We sell small drives to makers of light robots and instruments. They buy their own 22 mm DC motors and want a matching reduction gearhead, sold without a motor, for one slow joint.

1. Ratio 190:1, running both ways, with 5,000 rpm at the input.
2. Output 0.6 N m running, from a motor that the host limits to 5.2 mN m. It must stand 2 N m at standstill.
3. The output shaft carries 10 N sideways, 8 mm from the mounting face, and 10 N along its axis either way.
4. Backlash at the shaft, unloaded: 1.5 degrees at most.
5. The motor is 22 mm across and weighs about 70 g. It has a 7 mm pilot, three M2 holes on a 12 mm circle, and a plain 2 mm shaft standing 7.5 to 8.2 mm out.
6. The host's bracket has a 14 mm bore and three M2 screws on a 17 mm circle, reaching in 3.5 mm at most. Its coupling is bored 5 mm, with a flat 4.5 mm across, and needs at least 12 mm of flat.
7. Nothing may stand outside 22 mm once the motor is on. Motor face to mounting face: 45 mm at most. Shaft tip: 20 mm at most from the mounting face. Mass without motor: 40 g at most.
8. Customers fit the motor themselves with hand tools. No gear may fall out and no grease be needed. The motor must come off again.
9. Indoor use, 0 to 60 °C, humid at times, quiet enough to work beside a person.
10. 50,000 gearheads a year, at a factory cost of 14 euros or less each.
11. We have a general precision shop for metal and plastics, with gear cutting and presswork. Outside suppliers cover castings, sintered and extruded parts, heat treatment, plating, bearings and fasteners.

# The design

**What 5.2 mN m has to become**

The motor's 5.2 mN m times 190 is 0.99 N m, so 0.6 N m needs an efficiency of 0.61. I assume 0.85 a stage. Three stages give 0.61; four give 0.52 and only 0.52 N m, so four are out.

The hardest load is the 2 N m at standstill. The plastics must bear it at 60 °C, where acetal yields at about 45 MPa.

**Three planets in each of three stages**

A spur train is the cheap alternative. In this body its last wheel has a pitch radius of about 7 mm, so one tooth would take 2000 / 7 = 286 N. With three planets on a 5.2 mm orbit, each planet pin takes 2000 / (3 x 5.2) = 128 N, and each tooth contact half of that, 64 N. The planetary train wins, and it puts the shaft on the motor's axis.

Two planetary stages would need 13.8:1 each. A 12-tooth sun then wants planets of about 70 teeth. Their centres lie 71 modules apart and their tips measure 72 across, so they collide. Three equal stages of 5.75 give 190.1.

The second and output stages have 12, 22 and 57 teeth at module 0.3 and 25 degrees. The first has 16, 30 and 76 at module 0.2 and 20 degrees. Its teeth overlap more (contact ratio about 1.4 against 1.3), which suits the fast, lightly loaded end. Face widths are 2.5, 4 and 8 mm.

The suns of the last two stages sit in carriers without bearings. Their teeth centre them, so three planets share the load.

**A housing that is also the ring gear**

A steel sleeve 22 mm outside, 18 inside and 36.5 long weighs 36 g, almost the whole allowance. I mould it in acetal and cut the ring teeth straight into it, which also saves a separate ring and serves the cost aim. At 2 N m the tooth roots see about 35 MPa with one pair in contact, an estimate still to be tested.

The teeth are 18.6 mm long. Draft of 0.6 degrees would shift their flanks by 0.19 mm from end to end, too much at module 0.3, and our moulds take undrafted teeth only to 8 mm. So the sleeve is moulded with a plain bore and broached. One broach serves both stages.

**Nylon where it is fast, steel where it is loaded**

The first two stages get moulded nylon planets on steel pins, for quiet running against acetal. The second stage's planets see about 9 MPa at rated load, with 1 N per mm of tooth. The output planets carry 8 N per mm at 2 N m, which would mean some 73 MPa, more than moist nylon bears. They are hobbed from 42CrMo4 instead.

The output pins are bought 3 x 11.8 mm needle rollers, pressed into a steel carrier. The load acts 4.1 mm behind its face, so each pin bends at 32 x 128 x 4.1 / (π x 27) = 198 MPa, easy for bearing steel. The floating carriers are moulded in glass-filled nylon. Their suns are hobbed and hardened.

**Getting a motor on without losing the gears**

The motor's screws must be driven from the gear side, so its flange has to come off. The first stage's ring is therefore a cup, pressed into the sleeve from behind. Its floor holds the gears in, and its 4.4 mm hole lets the 3.6 mm pinion through. Pinion and first planets have pointed tooth ends, so that they find their mesh blind.

The rear flange leaves the works on three light ribs, held by an estimated 13 N. Its three pins are parked in the sleeve's wall, 0.2 mm short of it. The customer bonds the pinion on, pulls off the flange, screws it to the motor, plugs it in and presses all six pins flush. To release the motor, the rear pins are driven on to the ends of their holes, inside the flange.

The pins can't also carry torque. At 2 N m each front pin would press 72 N on 1.7 mm of acetal, 42 MPa, close to yield at 60 °C. Three tabs on each flange interlock with the sleeve and bear first. At the front, 66 N on 3.1 mm² of flank gives 21 MPa.

**The output end**

Two ball bearings would turn more freely, but at 26 rpm the shaft's surface moves at only 7 mm/s. One oiled bronze bush, 5 x 8 x 10, costs less. The side load of 10 N acts 5.9 mm beyond its end, so its edges carry about 16 and 6 N.

Steel washers and a clip take the axial load. The clip's 4 mm groove is the shaft's weakest section: 16 x 2000 / (π x 64) = 159 MPa in shear, modest for 420 stainless at 50 HRC, even if the notch trebles it.

The front flange is glass-filled nylon, moulded round three brass M2 inserts. The inserts lie flush, so the bracket's screws clamp on metal. Outside each insert only 1 mm of wall is left, which is why they are moulded in and not set hot. The bush's seat is bored true to the spigot. The spigot is 0.09 mm tight in the sleeve, because acetal grows faster; about 0.04 remains when hot.

**Making 50,000 a year**

Both flanges, the cup, the floating carriers and the nylon planets are moulded; the flanges' pin holes are drilled afterwards. Washers are stamped, and all pins but the bought rollers are headed from wire. Our hobs stop at module 0.3, so the pinion is metal moulded. The shaft is turned, hardened and ground.

A moulding gate leaves a stub of up to 0.5 mm, and the six gaps beside the planets add up to only 0.6 mm. Gates near running faces are therefore sunk.

**Filling it from the front**

The cup goes into the sleeve, which then stands on its rear end over a dummy pinion. Each set of planets is loaded and greased, and its carrier lowered in. A thin washer covers each floating carrier. The front flange closes the train, already carrying shaft, bush and output carrier. Then the pins are started and the rear flange is plugged in. There are no cables.

The layout shows two gearheads: one with its pinion in mesh, one as supplied with pinion and screws beside it.

**Check against the brief**

1. Ratio and direction: met, 190.1:1, both ways. Speed: 5,000 rpm is 0.84 m/s at the pinion's teeth; wear and heat to be tested.
2. Running torque: to be tested. The assumed efficiency leaves almost no margin, even without the bush's friction, and about 1.1 W of loss warms the plastics. If it falls short, the buyer must allow more motor torque. Standstill torque: to be tested; the estimate is 35 MPa against 45 in the ring, and some 25 MPa in the second stage's nylon planets, which heat and damp soften; their moist strength at 60 °C must be worked out.
3. Shaft loads: met for strength. The side load bends the groove at 32 x 10 x 5.7 / (π x 64) = 9 MPa and the axial load puts about 4 on the clip's seat; the shaft yields above 1,000. Wear to be tested.
4. Backlash: to be tested. By the nominal sizes the output, second and first stages add 0.86, 0.27 and 0.05 degrees at the shaft, 1.2 in all. If the front spigot's press slipped, the play of its tabs would add almost 0.4 and break the limit of 1.5. Its grip after creep must be worked out, or that play cut.
5. Motor fit: met for the screws and the shaft's length; with the shortest motor shaft, 2.2 mm of the pinion is bonded. The pilot bore and the pinion's bore have the motor's own nominal 7 and 2 mm, so both need tolerances that give play, and the fits are to be tested.
6. Bracket and coupling: met for lengths, with 13.5 mm of flat and inserts 4 mm long. The 14 mm boss and the 4.5 mm flat have no nominal play in their seats, so both must be drawn smaller and their fits tested.
7. Lengths: met, 39.5 mm long, shaft tip at 17.5 mm. Diameter: missed. It is drawn at 22 mm with the pins flush (27.6 mm round the pins before that), but the front spigot's press and heat both spread the sleeve. Its outside must come down, and the flanges' with it. Mass: met by estimate, 30 to 35 g.
8. Fitting by hand: met in layout; pin and flange forces to be tested. The pinion must sit 5.3 mm off the motor's face; a gauge for that isn't in the model yet.
9. Climate and noise: to be tested. Cold and damp cut the planets' end float to an estimated 0.38 mm.
10. Cost: not costed, so the 14 euros aren't shown; quotes are needed before release. The moulded housing with its own ring teeth, the single bush and the stamped and headed small parts serve it.

Weak spots: a motor without a current limit can overload the gears. The train doesn't lock itself, so a load can turn the joint back. Holding 2 N m takes about 2000 / 190 x 0.61 = 6.4 mN m, more than the motor's 5.2, so the buyer must be asked for a brake. The rear is open until a motor closes it.

design.py (build123d, millimetres) builds the pieces and their assembly, and ends with product, the parts list, where each made piece names the folder of its shop programs. Its other words: bodies: what moves as one, the first standing still; joins: how the copies of a body hold; joints: a tree, each at 0 in the pose drawn; couples: gears, screws, belts and cables; order: each copy with the way it comes from, and how far; show: about six seconds of the product at work; beside: lies by the product; part_of: the larger machine; yearly: how many are made in a year; spec: the ratings, loads, sizes and flows of such a product; tools: tool points with their payload.

FILE: design.py
"""22 mm planetary gearhead, 190:1, in three stages of 5.75, sold without a motor.

Two units lie on the bench. The left one has its pinion in mesh, where the host's motor holds it;
the right one is as supplied, with its pinion and motor screws beside it.
To fit the motor, the buyer pulls the rear flange off by hand, screws it to the motor, plugs it back and presses the six pins flush.
Each piece is built about z, the gearhead's axis, which points from the motor to the output.
"""

from collections import namedtuple
from math import acos, atan2, cos, degrees, hypot, pi, radians, sin, tan

from build123d import *


# Housing; heights count from the rear face
BODY_D = 22
BODY_L = 39.5
SLEEVE_L = 36.5
SOCKET_D = 18.6  # mouth at each end of the sleeve
FRONT_PRESS = 0.09  # centres the shaft in the ring gear, and is still 0.04 tight at 65 C
TAB_ANGLE, SEAM = 76, 0.15  # a flange seats on the ends of its tabs, whose flanks take the torque: 21 MPa at 2 N m
TAB_PLAY = 0.03  # a side; less than a pin has in its flange, so that the tabs bear first
REAR_TAB_L, REAR_TAB_R = 1.3, 0.5
FRONT_TAB_L, FRONT_TAB_R = 3, 0.6
CREASE_Z, CREASE_W, CREASE_DEPTH = 33.25, 0.2, 0.05  # fine seam at the root of the front tongues
DRAFT = 0.6
LEAD_IN = 0.3
EDGE_R = 0.2
TONGUES = (0, 120, 240)
TABS = tuple(angle + 60 for angle in TONGUES)
TONGUE_ROOM = 360 / len(TONGUES) - TAB_ANGLE + 2 * degrees(TAB_PLAY / (SOCKET_D / 2))  # the angle between a flange's tabs

# Housing pins; they grip in the sleeve and stand proud until the motor is fitted
PIN_D, PIN_PROUD = 1, 2.8
PIN_L = 6  # a front pin already reaches 1.5 into its flange
REAR_PIN_L = 4.4  # a rear pin is parked in the sleeve's wall, 0.2 short of its flange; pressed flush it holds 2.6 deep
PIN_POINT_D, PIN_POINT_L, PIN_CHAMFER = 0.7, 0.3, 0.1
PIN_PRESS, PIN_MOUTH = 0.05, 0.1  # in the sleeve
PIN_PLAY, PIN_DRAW = 0.1, 0.02  # a flange's hole is wider and lies off centre, so that its pin only draws it onto its seat
FLANGE_HOLE_D, FLANGE_HOLE_L = PIN_D + PIN_PLAY, 4.6  # a rear pin that is driven on to the end of its hole frees the motor again
REAR_PIN_Z, PIN_ROWS = 3, 30
FRONT_PIN_Z = REAR_PIN_Z + PIN_ROWS

# Rear flange: the face of a 22 mm motor, with a 7 mm pilot and three M2 on a 12 mm circle
PILOT_D = 7
MOTOR_PCD, M2_CLEARANCE_D = 12, 2.2
LEDGE_RADII, LEDGE_BOSS_R, LEDGE_DEPTH = (4.4, 8.6), 1.9, 0.3
KIDNEY_RADII, KIDNEY_BOSS_R, KIDNEY_DEPTH = (4.9, 8.1), 2.6, 2
PIN_BOSS_D = 3.2  # round each pin's hole, where it crosses the floor of a kidney
POCKET_R = 0.4
REAR_L, REAR_PLAY = 4.4, 0.1  # play a side, between the ribs
RIB_R, RIB_PRESS = 1, 0.03  # three ribs centre the motor without play, and hold the unpinned flange with about 13 N
HEAD_SEAT_D, HEAD_SEAT_Z, HEAD_SEAT_GAP = 4, 1, 2  # the screws go one diameter into the motor
PILOT_RELIEF_D = 7.2  # behind the pilot's land

# Front flange
BOSS_D, BOSS_L = 14, 2
MOUNT_PCD = 17  # three M2, 3.5 deep at most
INSERT_D, INSERT_L = 3, 4  # moulded in, flush with the mounting face, so that a screw clamps metal on metal
CORING_D, CORING_R, CORING_ANGLE, FRONT_WALL = 2.8, 6.6, 30, 2
BUSH_ID, BUSH_OD, BUSH_L = 5.01, 8, 10  # its bore is 5 G7 when pressed in
BUSH_PRESS, BUSH_PROUD, BUSH_SHOULDER_D = 0.06, 0.1, 5.6  # the seat is bored with the flange held by its spigot
BORING_STOCK = 0.3  # on the diameter

# Gearing: 1 + 76 / 16 = 1 + 57 / 12 = 5.75 a stage, 190.1 in all, greased for life; backlash 1.2 degrees at the shaft
# Three planets round a floating sun share each stage's load evenly. Bending at the teeth's roots, with one pair in contact:
# acetal ring of the output stage 11 MPa at the rated 0.6 N m and 35 MPa at the static 2 N m (it yields at 65, or 45 at 60 C);
# nylon planets 11 MPa (first) and 9 MPa (second) at rated load
Gear = namedtuple("Gear", "module pressure_angle teeth shift thinning tip_d")  # thinning comes off each tooth; a ring's shift counts outward
Stage = namedtuple("Stage", "sun planet ring orbit_r width carrier_t")
DEDENDUM, ROOT_FILLET = 1.25, 0.3  # shares of the module
FINE = (0.2, 20)
COARSE = (0.3, 25)
PINION = Gear(*FINE, 16, 0.1, 0.025, 3.6)
SUN = Gear(*COARSE, 12, 0, 0.025, 4.2)
FIRST = Stage(PINION, Gear(*FINE, 30, -0.1, 0.03, 6.3), Gear(*FINE, 76, -0.1, 0.04, 14.9), orbit_r=4.6, width=2.5, carrier_t=2.5)
RING = Gear(*COARSE, 57, 0.19, 0.05, 16.7)  # in the sleeve
SECOND = Stage(SUN, Gear(*COARSE, 22, 0.35, 0.025, 7.35), RING, orbit_r=5.2, width=4, carrier_t=3)
OUTPUT = SECOND._replace(planet=SECOND.planet._replace(thinning=0.01, tip_d=7.4), width=8, carrier_t=4)
STAGES = (FIRST, SECOND, OUTPUT)
STAGE_RATIO = 1 + FIRST.ring.teeth / FIRST.sun.teeth
RING_ROOM = 0.02  # deeper roots, for the sleeve to shrink in the cold
TOOTH_CHAMFER = 0.15
TOOTH_POINT_L, TOOTH_POINT_ANGLE = 0.3, 35  # pinion and first planets meet with pointed tooth ends, and so find their mesh

# The first stage's ring gear is a cup in the rear socket; it keeps the gears in the sleeve while the rear flange is off
CUP_PRESS, CUP_FLOOR, CUP_BORE = 0.08, 1, 4.4
KEY_R, KEY_ORBIT_R, KEY_PLAY = 1, 8.8, 0.03  # three round keys
KEYS = tuple(angle + 20 for angle in TABS)

# Stages
GAP = 0.1  # end float at each face of a planet; the gaps add up to take the mouldings' tolerances
WASHER_T = 0.2
STAGE_WASHER_D, STAGE_WASHER_BORE = 14.6, 4.4
AXLE_D, AXLE_KNURL_D, AXLE_FLOOR = 2, 2.08, 0.6  # of the nylon planets; each is pressed to the floor of its hole
OUTPUT_AXLE_D, OUTPUT_AXLE_L, OUTPUT_AXLE_SEAT_D = 3, 11.8, 2.98  # DIN 5402-3 needle roller, pressed flush into a reamed hole
PLANET_BORE, OUTPUT_PLANET_BORE = 2.08, 3.03  # as moulded, and reamed
FIRST_CARRIER_D, CARRIER_D, LIGHTENING_D = 14.5, 16, 3.5
RECESS_D, RECESS_DEPTH = 4.6, 0.3  # behind a floating carrier's spline
SPLINE_D, SPLINE_BORE, SPLINE_PRESS = 3.8, 3.1, 0.03  # a sun's teeth, topped where they enter its carrier
PINION_W, PINION_BORE, COLLAR_L = 2, 2, 0.6  # bonded on a 2 mm motor shaft that stands 7.5 to 8.2 out
COLLAR_D = 2.7

# Gates are sunk wherever their stubs would meet another piece
GATE_SINK = 0.5  # depth of a pocket, or of the flat on the second carrier's rim
REAR_GATE_POCKET_D, PLANET_GATE_POCKET_D = 1.8, 0.9
REAR_GATE_TURN = 20  # from a pin's hole toward a screw's seat

# Output shaft: 5 g6 with a 4.5 flat and a groove for a DIN 6799 clip of size 4
SHAFT_D = 4.99
SHAFT_OUT = 17.5  # from the mounting face
FLAT_L, FLAT_ACROSS = 13.5, 4.5
CLIP_GROOVE_D, CLIP_D, CLIP_T, CLIP_MOUTH = 4, 9, 0.7, 3.34
CLIP_GROOVE_W = CLIP_T + 0.05
THRUST_D, THRUST_BORE = 8, 5.1
SEAT_D, SEAT_PRESS, SEAT_L, SEAT_MOUTH = 4.5, 0.02, 3.9, 0.1  # the plain press alone holds 3 N m
SEAT_LAND, SEAT_KNURL_D = 1.2, 4.7  # a plain land leads and centres; the knurl behind it bites 0.1 deep, and is drawn at its mean size
END_PLAY = 0.1  # set with an outer washer of 0.1, 0.2 or 0.3; only the middle one is drawn

# Motor screws: ISO 1207 M2x3, fitted with threadlocker
SCREW_D, SCREW_L, SCREW_PITCH, SCREW_HEAD_D, SCREW_HEAD_H = 2, 3, 0.4, 3.8, 1.3
SCREW_CUP_D, SCREW_CUP_DEPTH = 1.2, 0.25  # the hollow that thread rolling leaves in the tip

# Heights of the members, from the rear face; each washer lies on the carrier behind it
CUP_Z = REAR_L + GAP
STAGE_L = [stage.width + stage.carrier_t + WASHER_T + 2 * GAP for stage in STAGES]
PLANET_Z = [CUP_Z + CUP_FLOOR + GAP + sum(STAGE_L[:k]) for k in range(len(STAGES))]
CARRIER_Z = [z + stage.width + GAP for z, stage in zip(PLANET_Z, STAGES)]
WASHER_Z = [z + stage.carrier_t for z, stage in zip(CARRIER_Z[:2], STAGES)]
SUN_Z = [z + RECESS_DEPTH + GAP for z in CARRIER_Z[:2]]
SPLINE_L = [washer - sun for sun, washer in zip(SUN_Z, WASHER_Z)]
SUN_L = [carrier - GAP - sun for sun, carrier in zip(SUN_Z, CARRIER_Z[1:])]
PINION_Z = CARRIER_Z[0] - LEAD_IN - PINION_W - COLLAR_L
SHOULDER_Z = CARRIER_Z[2] + OUTPUT.carrier_t
FRONT_Z = SHOULDER_Z + WASHER_T + END_PLAY / 2  # inner face of the front flange
BUSH_Z = BODY_L + BOSS_L + BUSH_PROUD - BUSH_L
THRUST_Z = (SHOULDER_Z, BUSH_Z + BUSH_L + END_PLAY / 2)
CLIP_Z = THRUST_Z[1] + WASHER_T
SHAFT_Z = SHOULDER_Z - SEAT_L
SHAFT_L = BODY_L + SHAFT_OUT - SHAFT_Z
GROOVE_AT = CLIP_Z + CLIP_T - CLIP_GROOVE_W - SHAFT_Z  # on the shaft
RING_Z = (CARRIER_Z[0], CARRIER_Z[2] + LEAD_IN)
CUP_L = RING_Z[0] - CUP_Z

# On the bench: x, y and heading of each rear face; x and y of the loose parts
UNITS = {"left": (0, 0, 0), "right": (73.6, 2.2, 68.3)}
FLAT_ANGLE, CLIP_ANGLE = 96, 176  # about the axis, from the first tongue
LOOSE_PINION = (62.3, -10.8)
LOOSE_SCREWS = ((70.4, -10.9), (77.3, -10.3), (83.4, -9.9))

UP = (Align.CENTER, Align.CENTER, Align.MIN)
SLOPE = tan(radians(DRAFT))


def polar(radius, angle):
    return radius * cos(radians(angle)), radius * sin(radians(angle))


def root_d(gear):
    return gear.module * (gear.teeth + 2 * (gear.shift - DEDENDUM))


def ring_root_d(ring):
    return ring.module * (ring.teeth + 2 * (ring.shift + DEDENDUM)) + 2 * RING_ROOM


def sun_turn(stage):
    """A gap of the sun faces the first planet."""
    return 180 / stage.sun.teeth


def planet_angles(stage):
    """A planet meshes only at whole steps: these are exactly 120 degrees apart in the coarse stages, and within 2.6 of that in the fine one."""
    steps = stage.sun.teeth + stage.ring.teeth
    return [k * round(steps / 3) * 360 / steps for k in (0, 1, -1)]


def toothed(gear, inner_d, outer_d, thinning, rounded_at=None, first=0):
    """Outline of involute teeth between two diameters, filleted at one of them; the first tooth points along the angle first."""
    alpha, fillet_r, pitch = radians(gear.pressure_angle), ROOT_FILLET * gear.module, 360 / gear.teeth
    base = gear.module * gear.teeth / 2 * cos(alpha)
    at_base = (pi / 2 + 2 * gear.shift * tan(alpha) - thinning / gear.module) / gear.teeth + tan(alpha) - alpha

    def half(radius):
        roll = acos(min(base / radius, 1))
        return degrees(at_base - tan(roll) + roll)

    inner, outer = inner_d / 2, outer_d / 2
    foot = max(base, inner + 1.1 * fillet_r) if inner < base else inner
    with BuildSketch() as tooth:
        with BuildLine():
            for side in (-1, 1):
                ThreePointArc(*[polar(r, side * half(r)) for r in (foot, (foot + outer) / 2, outer)])
                if foot > inner:
                    Line(polar(inner, side * half(foot)), polar(foot, side * half(foot)))
                ThreePointArc(*[polar(inner, side * angle) for angle in (half(foot), (half(foot) + pitch / 2) / 2, pitch / 2)])
                Line((0, 0), polar(inner, side * pitch / 2))
            ThreePointArc(*[polar(outer, side * half(outer)) for side in (-1, 0, 1)])
        make_face()
        if rounded_at:
            fillet([v for v in tooth.vertices() if abs(2 * hypot(v.X, v.Y) - rounded_at) < 1e-4 and abs(degrees(atan2(v.Y, v.X))) < pitch / 2 - 1e-3], fillet_r)
    with BuildSketch() as outline:
        with PolarLocations(0, gear.teeth, first):
            add(tooth.sketch)
    return outline.sketch


def gear_teeth(gear):
    """Outline of a sun or planet, a little over its tips, which its blank then sets."""
    return toothed(gear, root_d(gear), gear.tip_d + 0.02, gear.thinning, rounded_at=root_d(gear))


def ring_room(ring):
    """The room inside a ring gear."""
    return toothed(ring, ring.tip_d, ring_root_d(ring), -ring.thinning, rounded_at=ring_root_d(ring))


def tooth_points(gear, z, way):
    """What comes off both flanks of a tooth to point its end at height z; way is 1 if the tooth runs upward from there, else -1."""
    land, root = gear.module / 10, root_d(gear) / 2
    wide = land + TOOTH_POINT_L * tan(radians(TOOTH_POINT_ANGLE))
    with BuildPart() as wedges:
        with BuildSketch(Plane.YZ.offset(root + ROOT_FILLET * gear.module)):
            for side in (-1, 1):
                with BuildLine():
                    Polyline((side * land, z), (side * wide, z), (side * wide, z + way * TOOTH_POINT_L), close=True)
                make_face()
        extrude(amount=gear.tip_d / 2 - root, dir=(1, 0, 0))
    return wedges.part


def half_section(*points):
    """A closed outline of (radius, height) points, to revolve about z."""
    with BuildSketch(Plane.XZ) as section:
        with BuildLine():
            Polyline(*points, close=True)
        make_face()
    return section.sketch


def bush_section(bore, outside, length, bore_chamfer, chamfer):
    r, big = bore / 2, outside / 2
    return half_section((r + bore_chamfer, 0), (big - chamfer, 0), (big, chamfer), (big, length - chamfer), (big - chamfer, length),
                        (r + bore_chamfer, length), (r, length - bore_chamfer), (r, bore_chamfer))


def sectors(radii, middles, angle, z=0):
    """Sectors of a ring at height z, each of that angle, about the given directions."""
    with BuildSketch(Plane.XY.offset(z)) as sketch:
        for middle in middles:
            with BuildLine():
                inner, outer = [CenterArc((0, 0), r, middle - angle / 2, angle) for r in radii]
                Line(inner @ 0, outer @ 0)
                Line(inner @ 1, outer @ 1)
            make_face()
    return sketch.sketch


def radial_edges(part, *heights):
    """The straight edges of tabs and tongues that run outward at these heights."""
    return [edge for edge in part.edges().filter_by(GeomType.LINE)
            if hypot(edge.center().X, edge.center().Y) > SOCKET_D / 2 - 0.5
            and any(abs((edge @ 0).Z - z) + abs((edge @ 1).Z - z) < 1e-4 for z in heights)]


def pin_planes(z):
    """A plane on the outside of the housing at each pin, facing outward."""
    return [Plane((*polar(BODY_D / 2, angle), z), z_dir=(*polar(1, angle), 0)) for angle in TONGUES]


def socket_r(depth):
    return SOCKET_D / 2 - SLOPE * depth


def rear_gates():
    return [polar(MOTOR_PCD / 2, angle + REAR_GATE_TURN) for angle in TONGUES]


def planet_gates(stage):
    """Three places midway between the mouth of the bore and the roots of the teeth."""
    return [polar((PLANET_BORE + 2 * LEAD_IN + root_d(stage.planet)) / 4, angle) for angle in (0, 120, 240)]


def make_sleeve(machined=True):
    """White housing with the ring gear of the second and output stages, and three tongues at each end."""
    mouth, outside, ring_root, cored = SOCKET_D / 2, BODY_D / 2, ring_root_d(RING) / 2, RING.tip_d / 2 - 0.05
    start, end = RING_Z
    with BuildPart() as sleeve:
        revolve(half_section((mouth, 0), (outside, 0), (outside, SLEEVE_L), (mouth, SLEEVE_L), (socket_r(SLEEVE_L - end), end), (ring_root + GAP, end),
                             (cored, end - LEAD_IN), (cored - SLOPE * (end - start), start), (socket_r(start), start)), Axis.Z)
        with PolarLocations(KEY_ORBIT_R, len(KEYS), KEYS[0]):
            Cone(KEY_R + SLOPE * start, KEY_R, start, align=UP, mode=Mode.SUBTRACT)
        # Notches for the flanges' tabs
        wall = (mouth - 1, outside + 1)
        extrude(sectors(wall, TABS, TAB_ANGLE), REAR_TAB_L, dir=(0, 0, 1), mode=Mode.SUBTRACT)
        extrude(sectors(wall, TABS, TAB_ANGLE, SLEEVE_L), FRONT_TAB_L, dir=(0, 0, -1), mode=Mode.SUBTRACT)
        fillet(radial_edges(sleeve, REAR_TAB_L), REAR_TAB_R)
        fillet(radial_edges(sleeve, SLEEVE_L - FRONT_TAB_L, SLEEVE_L), FRONT_TAB_R)
        revolve(half_section((outside - CREASE_DEPTH, CREASE_Z), (outside + CREASE_DEPTH, CREASE_Z - CREASE_W), (outside + CREASE_DEPTH, CREASE_Z + CREASE_W)),
                Axis.Z, mode=Mode.SUBTRACT)
        if machined:
            with Locations(*pin_planes(REAR_PIN_Z), *pin_planes(FRONT_PIN_Z)):
                CounterSinkHole((PIN_D - PIN_PRESS) / 2, PIN_D / 2 + PIN_MOUTH, outside - ring_root, 90)
            # Ring gear. The shop moulds teeth without draft only to 8 long, so these are broached
            extrude(ring_room(RING), SLEEVE_L, dir=(0, 0, 1), mode=Mode.SUBTRACT)
    return sleeve.part


def make_first_ring():
    # Moulded cup with the first stage's ring gear, pressed to the floor of the rear socket; the planets run on its floor
    rear, front = (socket_r(z) + CUP_PRESS / 2 for z in (CUP_Z, RING_Z[0] - LEAD_IN))
    mouth, tips = ring_root_d(FIRST.ring) / 2 + GAP, FIRST.ring.tip_d / 2
    with BuildPart() as cup:
        revolve(half_section((CUP_BORE / 2, 0), (rear, 0), (front, CUP_L - LEAD_IN), (front - LEAD_IN, CUP_L), (CUP_BORE / 2, CUP_L)), Axis.Z)
        with PolarLocations(KEY_ORBIT_R, len(KEYS), KEYS[0]):
            Cone(KEY_R - KEY_PLAY + SLOPE * CUP_L, KEY_R - KEY_PLAY, CUP_L - LEAD_IN, align=UP)
        extrude(Plane.XY.offset(CUP_FLOOR) * ring_room(FIRST.ring), CUP_L, dir=(0, 0, 1), mode=Mode.SUBTRACT)
        revolve(half_section((0, CUP_L - LEAD_IN), (tips - GAP, CUP_L - LEAD_IN), (mouth, CUP_L), (0, CUP_L)), Axis.Z, mode=Mode.SUBTRACT)
    return cup.part


def round_the_bosses(radii, boss_r):
    """The room between the rear flange's hub, rim and screw bosses."""
    with BuildSketch() as sketch:
        Circle(radii[1])
        Circle(radii[0], mode=Mode.SUBTRACT)
        with PolarLocations(MOTOR_PCD / 2, len(TABS), TABS[0]):
            Circle(boss_r, mode=Mode.SUBTRACT)
        fillet([v for v in sketch.vertices() if abs(v.Y) > 0.01], POCKET_R)
    return sketch.sketch


def flange_pin_planes(z, toward_gears):
    """Where a flange's pin holes start on its spigot; each lies off its pin, so that the pin bears on the wall that faces the gears."""
    return [plane.offset((SOCKET_D - BODY_D) / 2) for plane in pin_planes(z - toward_gears * (PIN_PLAY / 2 + PIN_DRAW))]


def kidneys():
    """The three deep pockets in the motor face, less the boss round each pin's hole."""
    with BuildPart() as pockets:
        extrude(round_the_bosses(KIDNEY_RADII, KIDNEY_BOSS_R), KIDNEY_DEPTH)
        with Locations(*flange_pin_planes(REAR_PIN_Z, 1)):
            Hole(PIN_BOSS_D / 2, SOCKET_D / 2)
    return pockets.part


def make_rear_flange(machined=True):
    """Motor flange: its screws go in from the gear side, with their heads sunk in it."""
    spigot, pilot, relief = SOCKET_D / 2 - REAR_PLAY, PILOT_D / 2, PILOT_RELIEF_D / 2
    tip = spigot - SLOPE * (REAR_L - LEAD_IN)
    with BuildPart() as flange:
        revolve(half_section((0, 0), (BODY_D / 2, 0), (BODY_D / 2, REAR_TAB_L), (0, REAR_TAB_L)), Axis.Z)
        fillet(flange.edges().filter_by(GeomType.CIRCLE).sort_by(Axis.Z)[0], EDGE_R)
        extrude(sectors((spigot - 0.1, BODY_D), TONGUES, TONGUE_ROOM), REAR_TAB_L, dir=(0, 0, 1), mode=Mode.SUBTRACT)
        fillet(radial_edges(flange, REAR_TAB_L), REAR_TAB_R)
        revolve(half_section((0, 0), (spigot, 0), (tip, REAR_L - LEAD_IN), (tip - LEAD_IN, REAR_L), (0, REAR_L)), Axis.Z)
        # Centring ribs, each with a lead-in
        rib_l = REAR_L - 3 * LEAD_IN - REAR_TAB_L
        with Locations((0, 0, REAR_TAB_L)), PolarLocations(socket_r(REAR_TAB_L) + RIB_PRESS - RIB_R, len(TABS), TABS[0]):
            Cone(RIB_R, RIB_R - SLOPE * rib_l, rib_l, align=UP)
            with Locations((0, 0, rib_l)):
                Cone(RIB_R - SLOPE * rib_l, RIB_R - LEAD_IN, 2 * LEAD_IN, align=UP)
        # Land for the motor's pilot
        revolve(half_section((0, 0), (pilot + EDGE_R, 0), (pilot, EDGE_R), (pilot, HEAD_SEAT_Z), (relief, HEAD_SEAT_Z),
                             (relief + SLOPE * REAR_L, REAR_L), (0, REAR_L)), Axis.Z, mode=Mode.SUBTRACT)
        extrude(round_the_bosses(LEDGE_RADII, LEDGE_BOSS_R), LEDGE_DEPTH, mode=Mode.SUBTRACT)
        add(kidneys(), mode=Mode.SUBTRACT)
        # Seats of the screws' heads, each with a gap to the bore where its wall would be too thin
        with BuildSketch(Plane.XY.offset(HEAD_SEAT_Z)):
            with PolarLocations(MOTOR_PCD / 2, len(TABS), TABS[0]):
                Circle(HEAD_SEAT_D / 2)
                Rectangle(MOTOR_PCD / 2 - pilot + 0.5, HEAD_SEAT_GAP, align=(Align.MAX, Align.CENTER))
        extrude(amount=REAR_L, taper=-DRAFT, mode=Mode.SUBTRACT)
        with PolarLocations(MOTOR_PCD / 2, len(TABS), TABS[0]):
            Hole(M2_CLEARANCE_D / 2)
        with Locations((0, 0, REAR_L)), Locations(*rear_gates()):
            Hole(REAR_GATE_POCKET_D / 2, GATE_SINK)
        if machined:
            with Locations(*flange_pin_planes(REAR_PIN_Z, 1)):
                CounterSinkHole(FLANGE_HOLE_D / 2, FLANGE_HOLE_D / 2 + EDGE_R, FLANGE_HOLE_L, 90)
    return flange.part


def make_front_flange(machined=True):
    """Mounting flange and bearing housing; z = 0 is the inner end of its spigot."""
    tab_z, band_z, face_z = SLEEVE_L - FRONT_TAB_L - FRONT_Z, SLEEVE_L + SEAM - FRONT_Z, BODY_L - FRONT_Z
    spigot = (SOCKET_D + FRONT_PRESS) / 2
    tip = spigot - SLOPE * (band_z - LEAD_IN)
    seat, shoulder, floor, top = (BUSH_OD - BUSH_PRESS) / 2, BUSH_SHOULDER_D / 2, BUSH_Z - FRONT_Z, face_z + BOSS_L
    stock, taper = (0, 0) if machined else (BORING_STOCK / 2, SLOPE * BUSH_L)
    with BuildPart() as flange:
        revolve(half_section((0, tab_z), (BODY_D / 2 - SLOPE * (face_z - tab_z), tab_z), (BODY_D / 2, face_z), (BOSS_D / 2, face_z),
                             (BOSS_D / 2, top), (0, top)), Axis.Z)
        rims = flange.edges().filter_by(GeomType.CIRCLE).group_by(Axis.Z)
        fillet([rims[1].sort_by(SortBy.RADIUS)[-1], *rims[2]], EDGE_R)
        extrude(sectors((spigot - 0.2, BODY_D), TONGUES, TONGUE_ROOM, tab_z), band_z - tab_z, dir=(0, 0, 1), mode=Mode.SUBTRACT)
        fillet(radial_edges(flange, tab_z, band_z), FRONT_TAB_R)
        revolve(half_section((0, 0), (tip - LEAD_IN, 0), (tip, LEAD_IN), (spigot, band_z), (0, band_z)), Axis.Z)
        # One seat for the bush, which is shut in between the shoulder and a thrust washer
        revolve(half_section((0, 0), (shoulder, 0), (shoulder, floor), (seat - stock - taper, floor), (seat - stock, top - LEAD_IN - stock),
                             (seat + LEAD_IN, top), (0, top)), Axis.Z, mode=Mode.SUBTRACT)
        # Coring between the ribs that hold the pins and the inserts
        depth = face_z - FRONT_WALL
        with Locations(*[polar(CORING_R, angle + side * CORING_ANGLE) for angle in TONGUES for side in (-1, 1)]):
            Cone(CORING_D / 2, CORING_D / 2 - SLOPE * depth, depth, align=UP, mode=Mode.SUBTRACT)
        # The inserts' room
        with Locations((0, 0, face_z)), PolarLocations(MOUNT_PCD / 2, len(TABS), TABS[0]):
            Hole(INSERT_D / 2, INSERT_L)
        if machined:
            with Locations(*flange_pin_planes(FRONT_PIN_Z - FRONT_Z, -1)):
                CounterSinkHole(FLANGE_HOLE_D / 2, FLANGE_HOLE_D / 2 + EDGE_R, FLANGE_HOLE_L, 90)
    return flange.part


def nylon_planet(stage):
    """Its rear end goes in first and is chamfered; its teeth end square at the front, where the mould parts."""
    bore, tip, c = PLANET_BORE / 2, stage.planet.tip_d / 2, TOOTH_CHAMFER
    with BuildPart() as wheel:
        extrude(gear_teeth(stage.planet), stage.width, dir=(0, 0, 1))
        revolve(half_section((bore, 0), (tip - c, 0), (tip, c), (tip, stage.width), (bore + LEAD_IN, stage.width), (bore, stage.width - LEAD_IN)),
                Axis.Z, mode=Mode.INTERSECT)
        with Locations((0, 0, stage.width)), Locations(*planet_gates(stage)):
            Hole(PLANET_GATE_POCKET_D / 2, GATE_SINK)
    return wheel.part


def make_planet():
    # Unfilled nylon planet of the first stage, its teeth pointed toward the motor
    with BuildPart() as wheel:
        add(nylon_planet(FIRST))
        with PolarLocations(0, FIRST.planet.teeth):
            add(tooth_points(FIRST.planet, 0, 1), mode=Mode.SUBTRACT)
    return wheel.part


def make_second_planet():
    # Unfilled nylon planet of the second stage
    return nylon_planet(SECOND)


def make_output_planet():
    # Hobbed steel planet of the output stage
    with BuildPart() as wheel:
        extrude(gear_teeth(OUTPUT.planet), OUTPUT.width, dir=(0, 0, 1))
        revolve(bush_section(OUTPUT_PLANET_BORE, OUTPUT.planet.tip_d, OUTPUT.width, EDGE_R, TOOTH_CHAMFER), Axis.Z, mode=Mode.INTERSECT)
    return wheel.part


def sun(length, spline_l):
    tip, spline, c = SUN.tip_d / 2, SPLINE_D / 2, TOOTH_CHAMFER
    with BuildPart() as gear:
        extrude(gear_teeth(SUN), length, dir=(0, 0, 1))
        revolve(half_section((0, 0), (spline - LEAD_IN, 0), (spline, LEAD_IN), (spline, spline_l), (tip, spline_l),
                             (tip, length - c), (tip - c, length), (0, length)), Axis.Z, mode=Mode.INTERSECT)
    return gear.part


def make_second_sun():
    # Hobbed steel sun in the first carrier
    return sun(SUN_L[0], SPLINE_L[0])


def make_output_sun():
    # Hobbed steel sun in the second carrier
    return sun(SUN_L[1], SPLINE_L[1])


def make_pinion():
    """First sun, bonded on the motor's shaft with its collar toward the motor."""
    # Its module is finer than the shop's hobs, so it is metal moulded
    tip, c, bore, length = PINION.tip_d / 2, TOOTH_CHAMFER, PINION_BORE / 2, COLLAR_L + PINION_W
    with BuildPart() as pinion:
        extrude(gear_teeth(PINION), length, dir=(0, 0, 1))
        revolve(half_section((bore, 0), (COLLAR_D / 2, 0), (COLLAR_D / 2, COLLAR_L), (tip - c, COLLAR_L), (tip, COLLAR_L + c),
                             (tip, length - c), (tip - c, length), (bore, length)), Axis.Z, mode=Mode.INTERSECT)
        with PolarLocations(0, PINION.teeth):
            add(tooth_points(PINION, length, -1), mode=Mode.SUBTRACT)
    return pinion.part


def axle_planes(stage, turn=0):
    """Planes on a carrier's rear face at its axles, facing outward."""
    return [Plane(polar(stage.orbit_r, angle + turn), z_dir=(0, 0, -1)) for angle in planet_angles(stage)]


def floating_carrier(stage, diameter, gate_flat=False):
    """Planet axles on its rear face, the next sun in its spline."""
    with BuildPart() as carrier:
        Cylinder(diameter / 2, stage.carrier_t, align=UP)
        if gate_flat:
            with Locations((GATE_SINK - diameter / 2, 0, 0)):
                Box(diameter, diameter, stage.carrier_t, align=(Align.MAX, Align.CENTER, Align.MIN), mode=Mode.SUBTRACT)
        chamfer(carrier.edges().filter_by(Plane.XY), LEAD_IN)
        spline = toothed(SUN, SPLINE_BORE, SPLINE_D - SPLINE_PRESS, SUN.thinning + SPLINE_PRESS, first=sun_turn(SECOND))
        extrude(spline, stage.carrier_t, dir=(0, 0, 1), mode=Mode.SUBTRACT)
        Cylinder(RECESS_D / 2, RECESS_DEPTH, align=UP, mode=Mode.SUBTRACT)
        with Locations((0, 0, stage.carrier_t - LEAD_IN)):
            Cone(SPLINE_BORE / 2 + 0.02, SPLINE_BORE / 2 + LEAD_IN, LEAD_IN, align=UP, mode=Mode.SUBTRACT)
        with Locations(*axle_planes(stage)):
            CounterSinkHole(AXLE_D / 2, AXLE_D / 2 + PIN_MOUTH, stage.carrier_t - AXLE_FLOOR, 90)
    return carrier.part


def make_carrier():
    # Floating carrier of the first stage
    return floating_carrier(FIRST, FIRST_CARRIER_D)


def make_second_carrier():
    # Floating carrier of the second stage
    return floating_carrier(SECOND, CARRIER_D, gate_flat=True)


def make_output_carrier():
    # Tough steel disc that takes the three output axles and is pressed on the shaft's knurl, lightened between the axles
    with BuildPart() as carrier:
        revolve(bush_section(SEAT_D, CARRIER_D, OUTPUT.carrier_t, SEAT_MOUTH, LEAD_IN), Axis.Z)
        with Locations(*axle_planes(OUTPUT)):
            CounterSinkHole(OUTPUT_AXLE_SEAT_D / 2, OUTPUT_AXLE_SEAT_D / 2 + EDGE_R, OUTPUT.carrier_t, 90)
        with Locations(*axle_planes(OUTPUT, turn=60)):
            Hole(LIGHTENING_D / 2, OUTPUT.carrier_t)
    return carrier.part


def make_output_shaft():
    r, seat, groove = SHAFT_D / 2, (SEAT_D + SEAT_PRESS) / 2, CLIP_GROOVE_D / 2
    with BuildPart() as shaft:
        revolve(half_section((0, 0), (seat - LEAD_IN, 0), (seat, LEAD_IN), (seat, SEAT_L), (r, SEAT_L),
                             (r, GROOVE_AT), (groove, GROOVE_AT), (groove, GROOVE_AT + CLIP_GROOVE_W), (r, GROOVE_AT + CLIP_GROOVE_W),
                             (r, SHAFT_L - LEAD_IN), (r - LEAD_IN, SHAFT_L), (0, SHAFT_L)), Axis.Z)
        with Locations((FLAT_ACROSS - r, 0, SHAFT_L - FLAT_L)):
            Box(r, SHAFT_D, FLAT_L, align=(Align.MIN, Align.CENTER, Align.MIN), mode=Mode.SUBTRACT)
    return shaft.part


def washer(outside, bore):
    with BuildPart() as disc:
        with BuildSketch():
            Circle(outside / 2)
            Circle(bore / 2, mode=Mode.SUBTRACT)
        extrude(amount=WASHER_T)
    return disc.part


def make_stage_washer():
    # Keeps a set of planets on its axles
    return washer(STAGE_WASHER_D, STAGE_WASHER_BORE)


def make_thrust_washer():
    return washer(THRUST_D, THRUST_BORE)


def pin_outline(length):
    """Half section of a plain housing pin, whose point, at z = 0, goes in first."""
    r, c = PIN_D / 2, PIN_CHAMFER
    return (0, 0), (PIN_POINT_D / 2, 0), (r, PIN_POINT_L), (r, length - c), (r - c, length), (0, length)


def axle_outline(stage, knurl_d=AXLE_KNURL_D):
    """Half section of a nylon planet's axle, whose knurled end, at z = 0, goes into the carrier."""
    # Rolling raises the crests out of the wire and adds no metal; the knurl is drawn as the cylinder over them
    r, knurl, c = AXLE_D / 2, knurl_d / 2, EDGE_R
    seat = stage.carrier_t - AXLE_FLOOR
    length = seat + stage.width
    return (0, 0), (r - c, 0), (knurl, c), (knurl, seat - c), (r, seat - c / 2), (r, length - c), (r - c, length), (0, length)


def round_pin(outline):
    with BuildPart() as pin:
        revolve(half_section(*outline), Axis.Z)
    return pin.part


def make_housing_pin():
    return round_pin(pin_outline(PIN_L))


def make_rear_pin():
    return round_pin(pin_outline(REAR_PIN_L))


def make_axle():
    # Axle of a first planet
    return round_pin(axle_outline(FIRST))


def make_second_axle():
    # Axle of a second planet
    return round_pin(axle_outline(SECOND))


# Bought parts


def make_output_axle():
    with BuildPart() as pin:
        Cylinder(OUTPUT_AXLE_D / 2, OUTPUT_AXLE_L, align=UP)
        chamfer(pin.edges().filter_by(GeomType.CIRCLE), LEAD_IN)
    return pin.part


def make_bush():
    with BuildPart() as bush:
        revolve(bush_section(BUSH_ID, BUSH_OD, BUSH_L, EDGE_R, LEAD_IN), Axis.Z)
    return bush.part


def make_insert():
    with BuildPart() as insert:
        with BuildSketch():
            Circle(INSERT_D / 2)
            Circle(SCREW_D / 2, mode=Mode.SUBTRACT)
        extrude(amount=-INSERT_L)
    return insert.part


def make_clip():
    """DIN 6799 clip with its three lugs, open toward +x."""
    with BuildPart() as clip:
        with BuildSketch():
            Circle(CLIP_D / 2)
            Circle(CLIP_GROOVE_D / 2, mode=Mode.SUBTRACT)
            with BuildLine():
                Polyline((0, CLIP_MOUTH / 2), (1.6, CLIP_MOUTH / 2), (CLIP_D / 2, 2.6), (CLIP_D / 2, -2.6), (1.6, -CLIP_MOUTH / 2),
                         (0, -CLIP_MOUTH / 2), close=True)
            make_face(mode=Mode.SUBTRACT)
            add(sectors((1, 3.2), (120, 240), 70), mode=Mode.SUBTRACT)
        extrude(amount=CLIP_T)
    return clip.part


def make_motor_screw():
    with BuildPart() as screw:
        Cylinder(SCREW_HEAD_D / 2, SCREW_HEAD_H, align=UP)
        fillet(screw.edges().sort_by(Axis.Z)[-1], LEAD_IN)
        with BuildSketch():
            Circle(SCREW_D / 2)
        extrude(amount=-SCREW_L)
        chamfer(screw.edges().sort_by(Axis.Z)[0], 0.25)
        with Locations((0, 0, -SCREW_L)):
            Cone(SCREW_CUP_D / 2, 0, SCREW_CUP_DEPTH, align=UP, mode=Mode.SUBTRACT)
        with Locations((0, 0, SCREW_HEAD_H)):
            Box(SCREW_HEAD_D, 0.5, 1.2, mode=Mode.SUBTRACT)
    return screw.part


ROLL = degrees(acos(BODY_D / 2 / hypot(BODY_D / 2 + PIN_PROUD, 0.4 * PIN_D)) + atan2(0.4 * PIN_D, BODY_D / 2 + PIN_PROUD))
PLACES = [Pos(x, y, BODY_D / 2) * Rot(Z=heading) * Rot(Y=90) * Rot(Z=ROLL) for x, y, heading in UNITS.values()]


def on_axis(*heights, turn=0):
    return [unit * Pos(Z=z) * Rot(Z=turn) for unit in PLACES for z in heights]


def on_orbit(stage, z):
    """Places round a carrier, each turned as a planet is when it has rolled there."""
    return [unit * Pos(*polar(stage.orbit_r, angle), z) * Rot(Z=angle * (1 - stage.ring.teeth / stage.planet.teeth))
            for unit in PLACES for angle in planet_angles(stage)]


def in_row(z, length):
    """Places of the pins in one row."""
    return [unit * plane.location * Pos(Z=PIN_PROUD - length) for unit in PLACES for plane in pin_planes(z)]


if __name__ == "__main__":
    sleeve, first_ring, rear_flange, front_flange = make_sleeve(), make_first_ring(), make_rear_flange(), make_front_flange()
    housing_pin, rear_pin, insert, bush, clip = make_housing_pin(), make_rear_pin(), make_insert(), make_bush(), make_clip()
    carrier, second_carrier, output_carrier, shaft = make_carrier(), make_second_carrier(), make_output_carrier(), make_output_shaft()
    pinion, second_sun, output_sun = make_pinion(), make_second_sun(), make_output_sun()
    planet, second_planet, output_planet = make_planet(), make_second_planet(), make_output_planet()
    axle, second_axle, output_axle = make_axle(), make_second_axle(), make_output_axle()
    stage_washer, thrust_washer, screw = make_stage_washer(), make_thrust_washer(), make_motor_screw()
    insert_places = [unit * Pos(*polar(MOUNT_PCD / 2, angle), BODY_L) for unit in PLACES for angle in TABS]

    assembly = Compound(children=[
        *[place * sleeve for place in on_axis(0)],  # Sleeve
        *[place * first_ring for place in on_axis(CUP_Z)],  # First ring
        *[place * rear_flange for place in on_axis(0)],  # Rear flange
        *[place * front_flange for place in on_axis(FRONT_Z)],  # Front flange
        *[place * housing_pin for place in in_row(FRONT_PIN_Z, PIN_L)],  # Housing pin
        *[place * rear_pin for place in in_row(REAR_PIN_Z, REAR_PIN_L)],  # Rear pin
        *[place * insert for place in insert_places],  # Insert
        *[place * bush for place in on_axis(BUSH_Z)],  # Bush
        *[place * shaft for place in on_axis(SHAFT_Z, turn=FLAT_ANGLE)],  # Output shaft
        *[place * thrust_washer for place in on_axis(*THRUST_Z)],  # Thrust washer
        *[place * clip for place in on_axis(CLIP_Z, turn=CLIP_ANGLE)],  # Clip
        *[place * output_carrier for place in on_axis(CARRIER_Z[2])],  # Output carrier
        *[place * output_axle for place in on_orbit(OUTPUT, SHOULDER_Z - OUTPUT_AXLE_L)],  # Output axle
        *[place * output_planet for place in on_orbit(OUTPUT, PLANET_Z[2])],  # Output planet
        *[place * output_sun for place in on_axis(SUN_Z[1], turn=sun_turn(OUTPUT))],  # Output sun
        *[place * second_carrier for place in on_axis(CARRIER_Z[1])],  # Second carrier
        *[place * Rot(X=180) * second_axle for place in on_orbit(SECOND, WASHER_Z[1] - AXLE_FLOOR)],  # Second axle
        *[place * second_planet for place in on_orbit(SECOND, PLANET_Z[1])],  # Second planet
        *[place * second_sun for place in on_axis(SUN_Z[0], turn=sun_turn(SECOND))],  # Second sun
        *[place * carrier for place in on_axis(CARRIER_Z[0])],  # Carrier
        *[place * Rot(X=180) * axle for place in on_orbit(FIRST, WASHER_Z[0] - AXLE_FLOOR)],  # Axle
        *[place * planet for place in on_orbit(FIRST, PLANET_Z[0])],  # Planet
        *[place * stage_washer for place in on_axis(*WASHER_Z)],  # Stage washer
        PLACES[0] * Pos(Z=PINION_Z) * Rot(Z=sun_turn(FIRST)) * pinion,  # Pinion-1
        Pos(*LOOSE_PINION, COLLAR_L + PINION_W) * Rot(X=180) * pinion,  # Pinion-2
        *[Pos(x, y, SCREW_HEAD_H) * Rot(X=180) * screw for x, y in LOOSE_SCREWS],  # Motor screw
    ])


def point(unit, x=0, y=0, z=0):
    return list((PLACES[unit] * Pos(x, y, z)).position)


def way(unit, x=0, y=0, z=0):
    return list(Vector(point(unit, x, y, z)) - Vector(point(unit)))


def copies(piece, unit, each=1):
    """Names of one unit's copies of a piece, from the rear to the front."""
    return [f"{piece}-{unit * each + k + 1}" for k in range(each)]


def mechanism(unit, side):
    """Bodies, joins, joints, couples and order of assembly of one unit."""
    sleeve, cup, rear, front = (copies(p, unit)[0] for p in ("Sleeve", "First ring", "Rear flange", "Front flange"))
    bush, shaft, clip = (copies(p, unit)[0] for p in ("Bush", "Output shaft", "Clip"))
    front_pins, rear_pins, inserts = (copies(p, unit, 3) for p in ("Housing pin", "Rear pin", "Insert"))
    thrust, washers = copies("Thrust washer", unit, 2), copies("Stage washer", unit, 2)
    carriers = [copies(p, unit)[0] for p in ("Carrier", "Second carrier", "Output carrier")]
    axles = [copies(p, unit, 3) for p in ("Axle", "Second axle", "Output axle")]
    planets = [copies(p, unit, 3) for p in ("Planet", "Second planet", "Output planet")]
    hubs = copies("Second sun", unit) + copies("Output sun", unit) + [shaft]
    suns, rings = ["Pinion-1", *hubs[:2]], [cup, sleeve, sleeve]
    members = [f"{side} {name}" for name in ("input", "first carrier", "second carrier", "output")]
    riders = [washers[:1], washers[1:], [clip, *thrust]]
    ahead, behind = way(unit, z=1), way(unit, z=-1)
    has_pinion = unit == 0

    bodies, joints, couples = {}, [], []
    joins = [[piece, sleeve, "press"] for piece in (cup, front, rear, *front_pins, *rear_pins)] + [[bush, front, "press"], [clip, shaft, "snap"]]
    joins += [[front, insert, "overmould"] for insert in inserts]
    if has_pinion:
        bodies[members[0]] = [suns[0]]
        joints.append({"name": members[0], "type": "hinge", "on": "housing", "moves": members[0], "at": point(unit, z=PLANET_Z[0]), "axis": ahead,
                       "hosted": True})  # on the motor's shaft
    for k, (stage, member) in enumerate(zip(STAGES, members[1:])):
        bodies[member] = [carriers[k], hubs[k], *axles[k], *riders[k]]
        joins += [[piece, carriers[k], "press"] for piece in (hubs[k], *axles[k])]
        joints.append({"name": member, "type": "hinge", "on": "housing", "moves": member, "at": point(unit, z=CARRIER_Z[k]), "axis": ahead})
        if k or has_pinion:
            couples.append({"follows": member, "drive": members[k], "ratio": 1 / STAGE_RATIO, "between": [planets[k][0], suns[k]], "planet": True})
        for letter, wheel, angle in zip("abc", planets[k], planet_angles(stage)):
            name = f"{side} planet {k + 1}{letter}"
            bodies[name] = [wheel]
            joints.append({"name": name, "type": "hinge", "on": member, "moves": name, "at": point(unit, *polar(stage.orbit_r, angle), PLANET_Z[k]), "axis": ahead})
            couples.append({"follows": name, "drive": member, "ratio": -stage.ring.teeth / stage.planet.teeth, "between": [wheel, rings[k]], "planet": True})

    def put(names, direction, travel=BODY_L):
        return {"put": names, "from": direction, "travel": travel}

    def pinned(row):
        return [put([pin], way(unit, *polar(1, angle)), PIN_L) for pin, angle in zip(row, TONGUES)]

    def carrier_steps(k):
        return [{"put": [carriers[k]]}, put(axles[k], behind, 15), put([hubs[k]], ahead, 15)]

    # The sleeve stands on its rear end, over a dummy pinion, and is filled from the front; each carrier is lowered into its planets
    flange = {"group": f"{side} front flange", "steps": [{"put": inserts}, put([front], behind, 15), put([bush], ahead, 15)]}
    bearing = [put(thrust[:1], ahead), flange, put([f"@{side} front flange"], ahead), put(thrust[1:], ahead, 20),
               put([clip], way(unit, *polar(-1, CLIP_ANGLE)), 15)]
    order = [put([sleeve], [0, 0, 1]), put([cup], behind, 15)]
    for k, member in enumerate(members[1:]):
        order += [put([wheel], ahead) for wheel in planets[k]]
        order += [{"group": member, "steps": carrier_steps(k) + (bearing if k == 2 else [])}, put([f"@{member}"], ahead)]
        order += [put([disc], ahead) for disc in washers[k:k + 1]]
    order += [*pinned(front_pins), *pinned(rear_pins), put([rear], behind, 10)]
    if has_pinion:
        # In use the pinion comes in on its motor, to which the rear flange is screwed first
        order.append(put([suns[0]], behind, 15))
    return {"bodies": bodies, "joins": joins, "joints": joints, "couples": couples, "order": order}


units = [mechanism(unit, side) for unit, side in enumerate(UNITS)]
loose = ["Pinion-2", *copies("Motor screw", 0, 3)]
TURN = 360 * STAGE_RATIO**3  # degrees of the pinion for one turn of the shaft

product = {
    "name": "22 mm planetary gearhead, 190:1",
    "yearly": 25000,  # about 50,000 gearheads, an estimate; they are sold singly and counted here in pairs
    "pieces": {
        "Sleeve": {"folder": "sleeve", "material": "acetal (POM)", "finish": "#eeede8 plastic"},
        "First ring": {"folder": "first_ring", "material": "acetal (POM)", "finish": "#2b2d2e plastic"},
        "Rear flange": {"folder": "rear_flange", "material": "PA6-GF30", "finish": "#33393b plastic"},
        "Front flange": {"folder": "front_flange", "material": "PA6-GF30", "finish": "#33393b plastic"},
        "Output shaft": {"folder": "output_shaft", "material": "stainless steel 420", "finish": "stainless steel"},
        "Output carrier": {"folder": "output_carrier", "material": "alloy steel 42CrMo4", "finish": "steel"},
        "Output planet": {"folder": "output_planet", "material": "alloy steel 42CrMo4", "finish": "steel"},
        "Carrier": {"folder": "carrier", "material": "PA6-GF30", "finish": "#33393b plastic"},
        "Second carrier": {"folder": "second_carrier", "material": "PA6-GF30", "finish": "#33393b plastic"},
        "Second sun": {"folder": "second_sun", "material": "alloy steel 42CrMo4", "finish": "steel"},
        "Output sun": {"folder": "output_sun", "material": "alloy steel 42CrMo4", "finish": "steel"},
        "Planet": {"folder": "planet", "material": "PA6", "finish": "#e9e2c8 plastic"},
        "Second planet": {"folder": "second_planet", "material": "PA6", "finish": "#e9e2c8 plastic"},
        "Pinion": {"folder": "pinion", "material": "alloy steel 42CrMo4", "finish": "blackened steel"},
        "Stage washer": {"folder": "stage_washer", "material": "stainless spring steel 301", "finish": "stainless steel"},
        "Thrust washer": {"folder": "thrust_washer", "material": "stainless spring steel 301", "finish": "stainless steel"},
        "Housing pin": {"folder": "housing_pin", "material": "stainless steel 304", "finish": "stainless steel"},
        "Rear pin": {"folder": "rear_pin", "material": "stainless steel 304", "finish": "stainless steel"},
        "Axle": {"folder": "axle", "material": "case-hardening steel 16MnCr5", "finish": "steel"},
        "Second axle": {"folder": "second_axle", "material": "case-hardening steel 16MnCr5", "finish": "steel"},
        "Output axle": {"bought": "hardened and ground needle roller DIN 5402-3 3x11.8 G2", "material": "bearing steel 100Cr6", "finish": "steel", "grams": 0.65},
        "Insert": {"bought": "INSERT M2x4"},
        "Clip": {"bought": "DIN6799 4", "finish": "steel"},
        "Bush": {"bought": "oiled sintered bronze bush 5x8x10", "material": "sintered bronze", "finish": "bronze", "grams": 2},
        "Motor screw": {"bought": "slotted cheese head screw ISO 1207 M2x3", "material": "stainless steel 304", "finish": "stainless steel",
                        "threads": [{"male": True, "d": SCREW_D, "pitch": SCREW_PITCH, "from": [0, 0, 0], "to": [0, 0, -SCREW_L]}]},
    },
    "bodies": {"housing": [], **{name: body for unit in units for name, body in unit["bodies"].items()}},
    "joins": [item for unit in units for item in unit["joins"]],
    "joints": [item for unit in units for item in unit["joints"]],
    "couples": [item for unit in units for item in unit["couples"]],
    "order": [item for unit in units for item in unit["order"]] + [{"put": loose, "from": [0, 0, 1], "travel": 10}],
    "part_of": "22 mm DC gearmotor",
    "beside": loose,
    "tools": [{"on": "Output shaft-1", "at": point(0, z=BODY_L + 8), "payload_kg": 1}],  # the 10 N radial rating
    # No cables, boards or drives: motor, encoder, supply and current limit belong to the host
    "show": [{"move": {"left input": 720}, "seconds": 1},
             {"move": {"left input": TURN}, "seconds": 2.3, "steady": True},  # 5,000 rpm in, 26 rpm out
             {"move": {"left input": TURN / 2}, "seconds": 1.2, "steady": True},
             {"move": {"right first carrier": TURN / STAGE_RATIO / 2}, "seconds": 1.5}],
    "spec": {
        "grams": 61,  # two gearheads of about 30 g, an estimate, with pinions and screws
        "mates": [["Rear flange-1", f"PCD {MOTOR_PCD}"], ["Front flange-1", f"PCD {MOUNT_PCD}"]],
        # 0.6 N m running from a motor limited to 5.2 mN m, at an efficiency of 0.61; 2 N m is the static limit
        "work": [{"drive": "left input", "by": "motor", "out": "left output", "travel": 360 / STAGE_RATIO**3, "newtons": 600, "rated": 5.2}],
        "loads": [{"joint": "left output", "newton_metres": 2},
                  {"on": "Output shaft-1", "newtons": 10, "way": [0, 0, -1], "at": point(0, z=BODY_L + 8)}],
    },
}
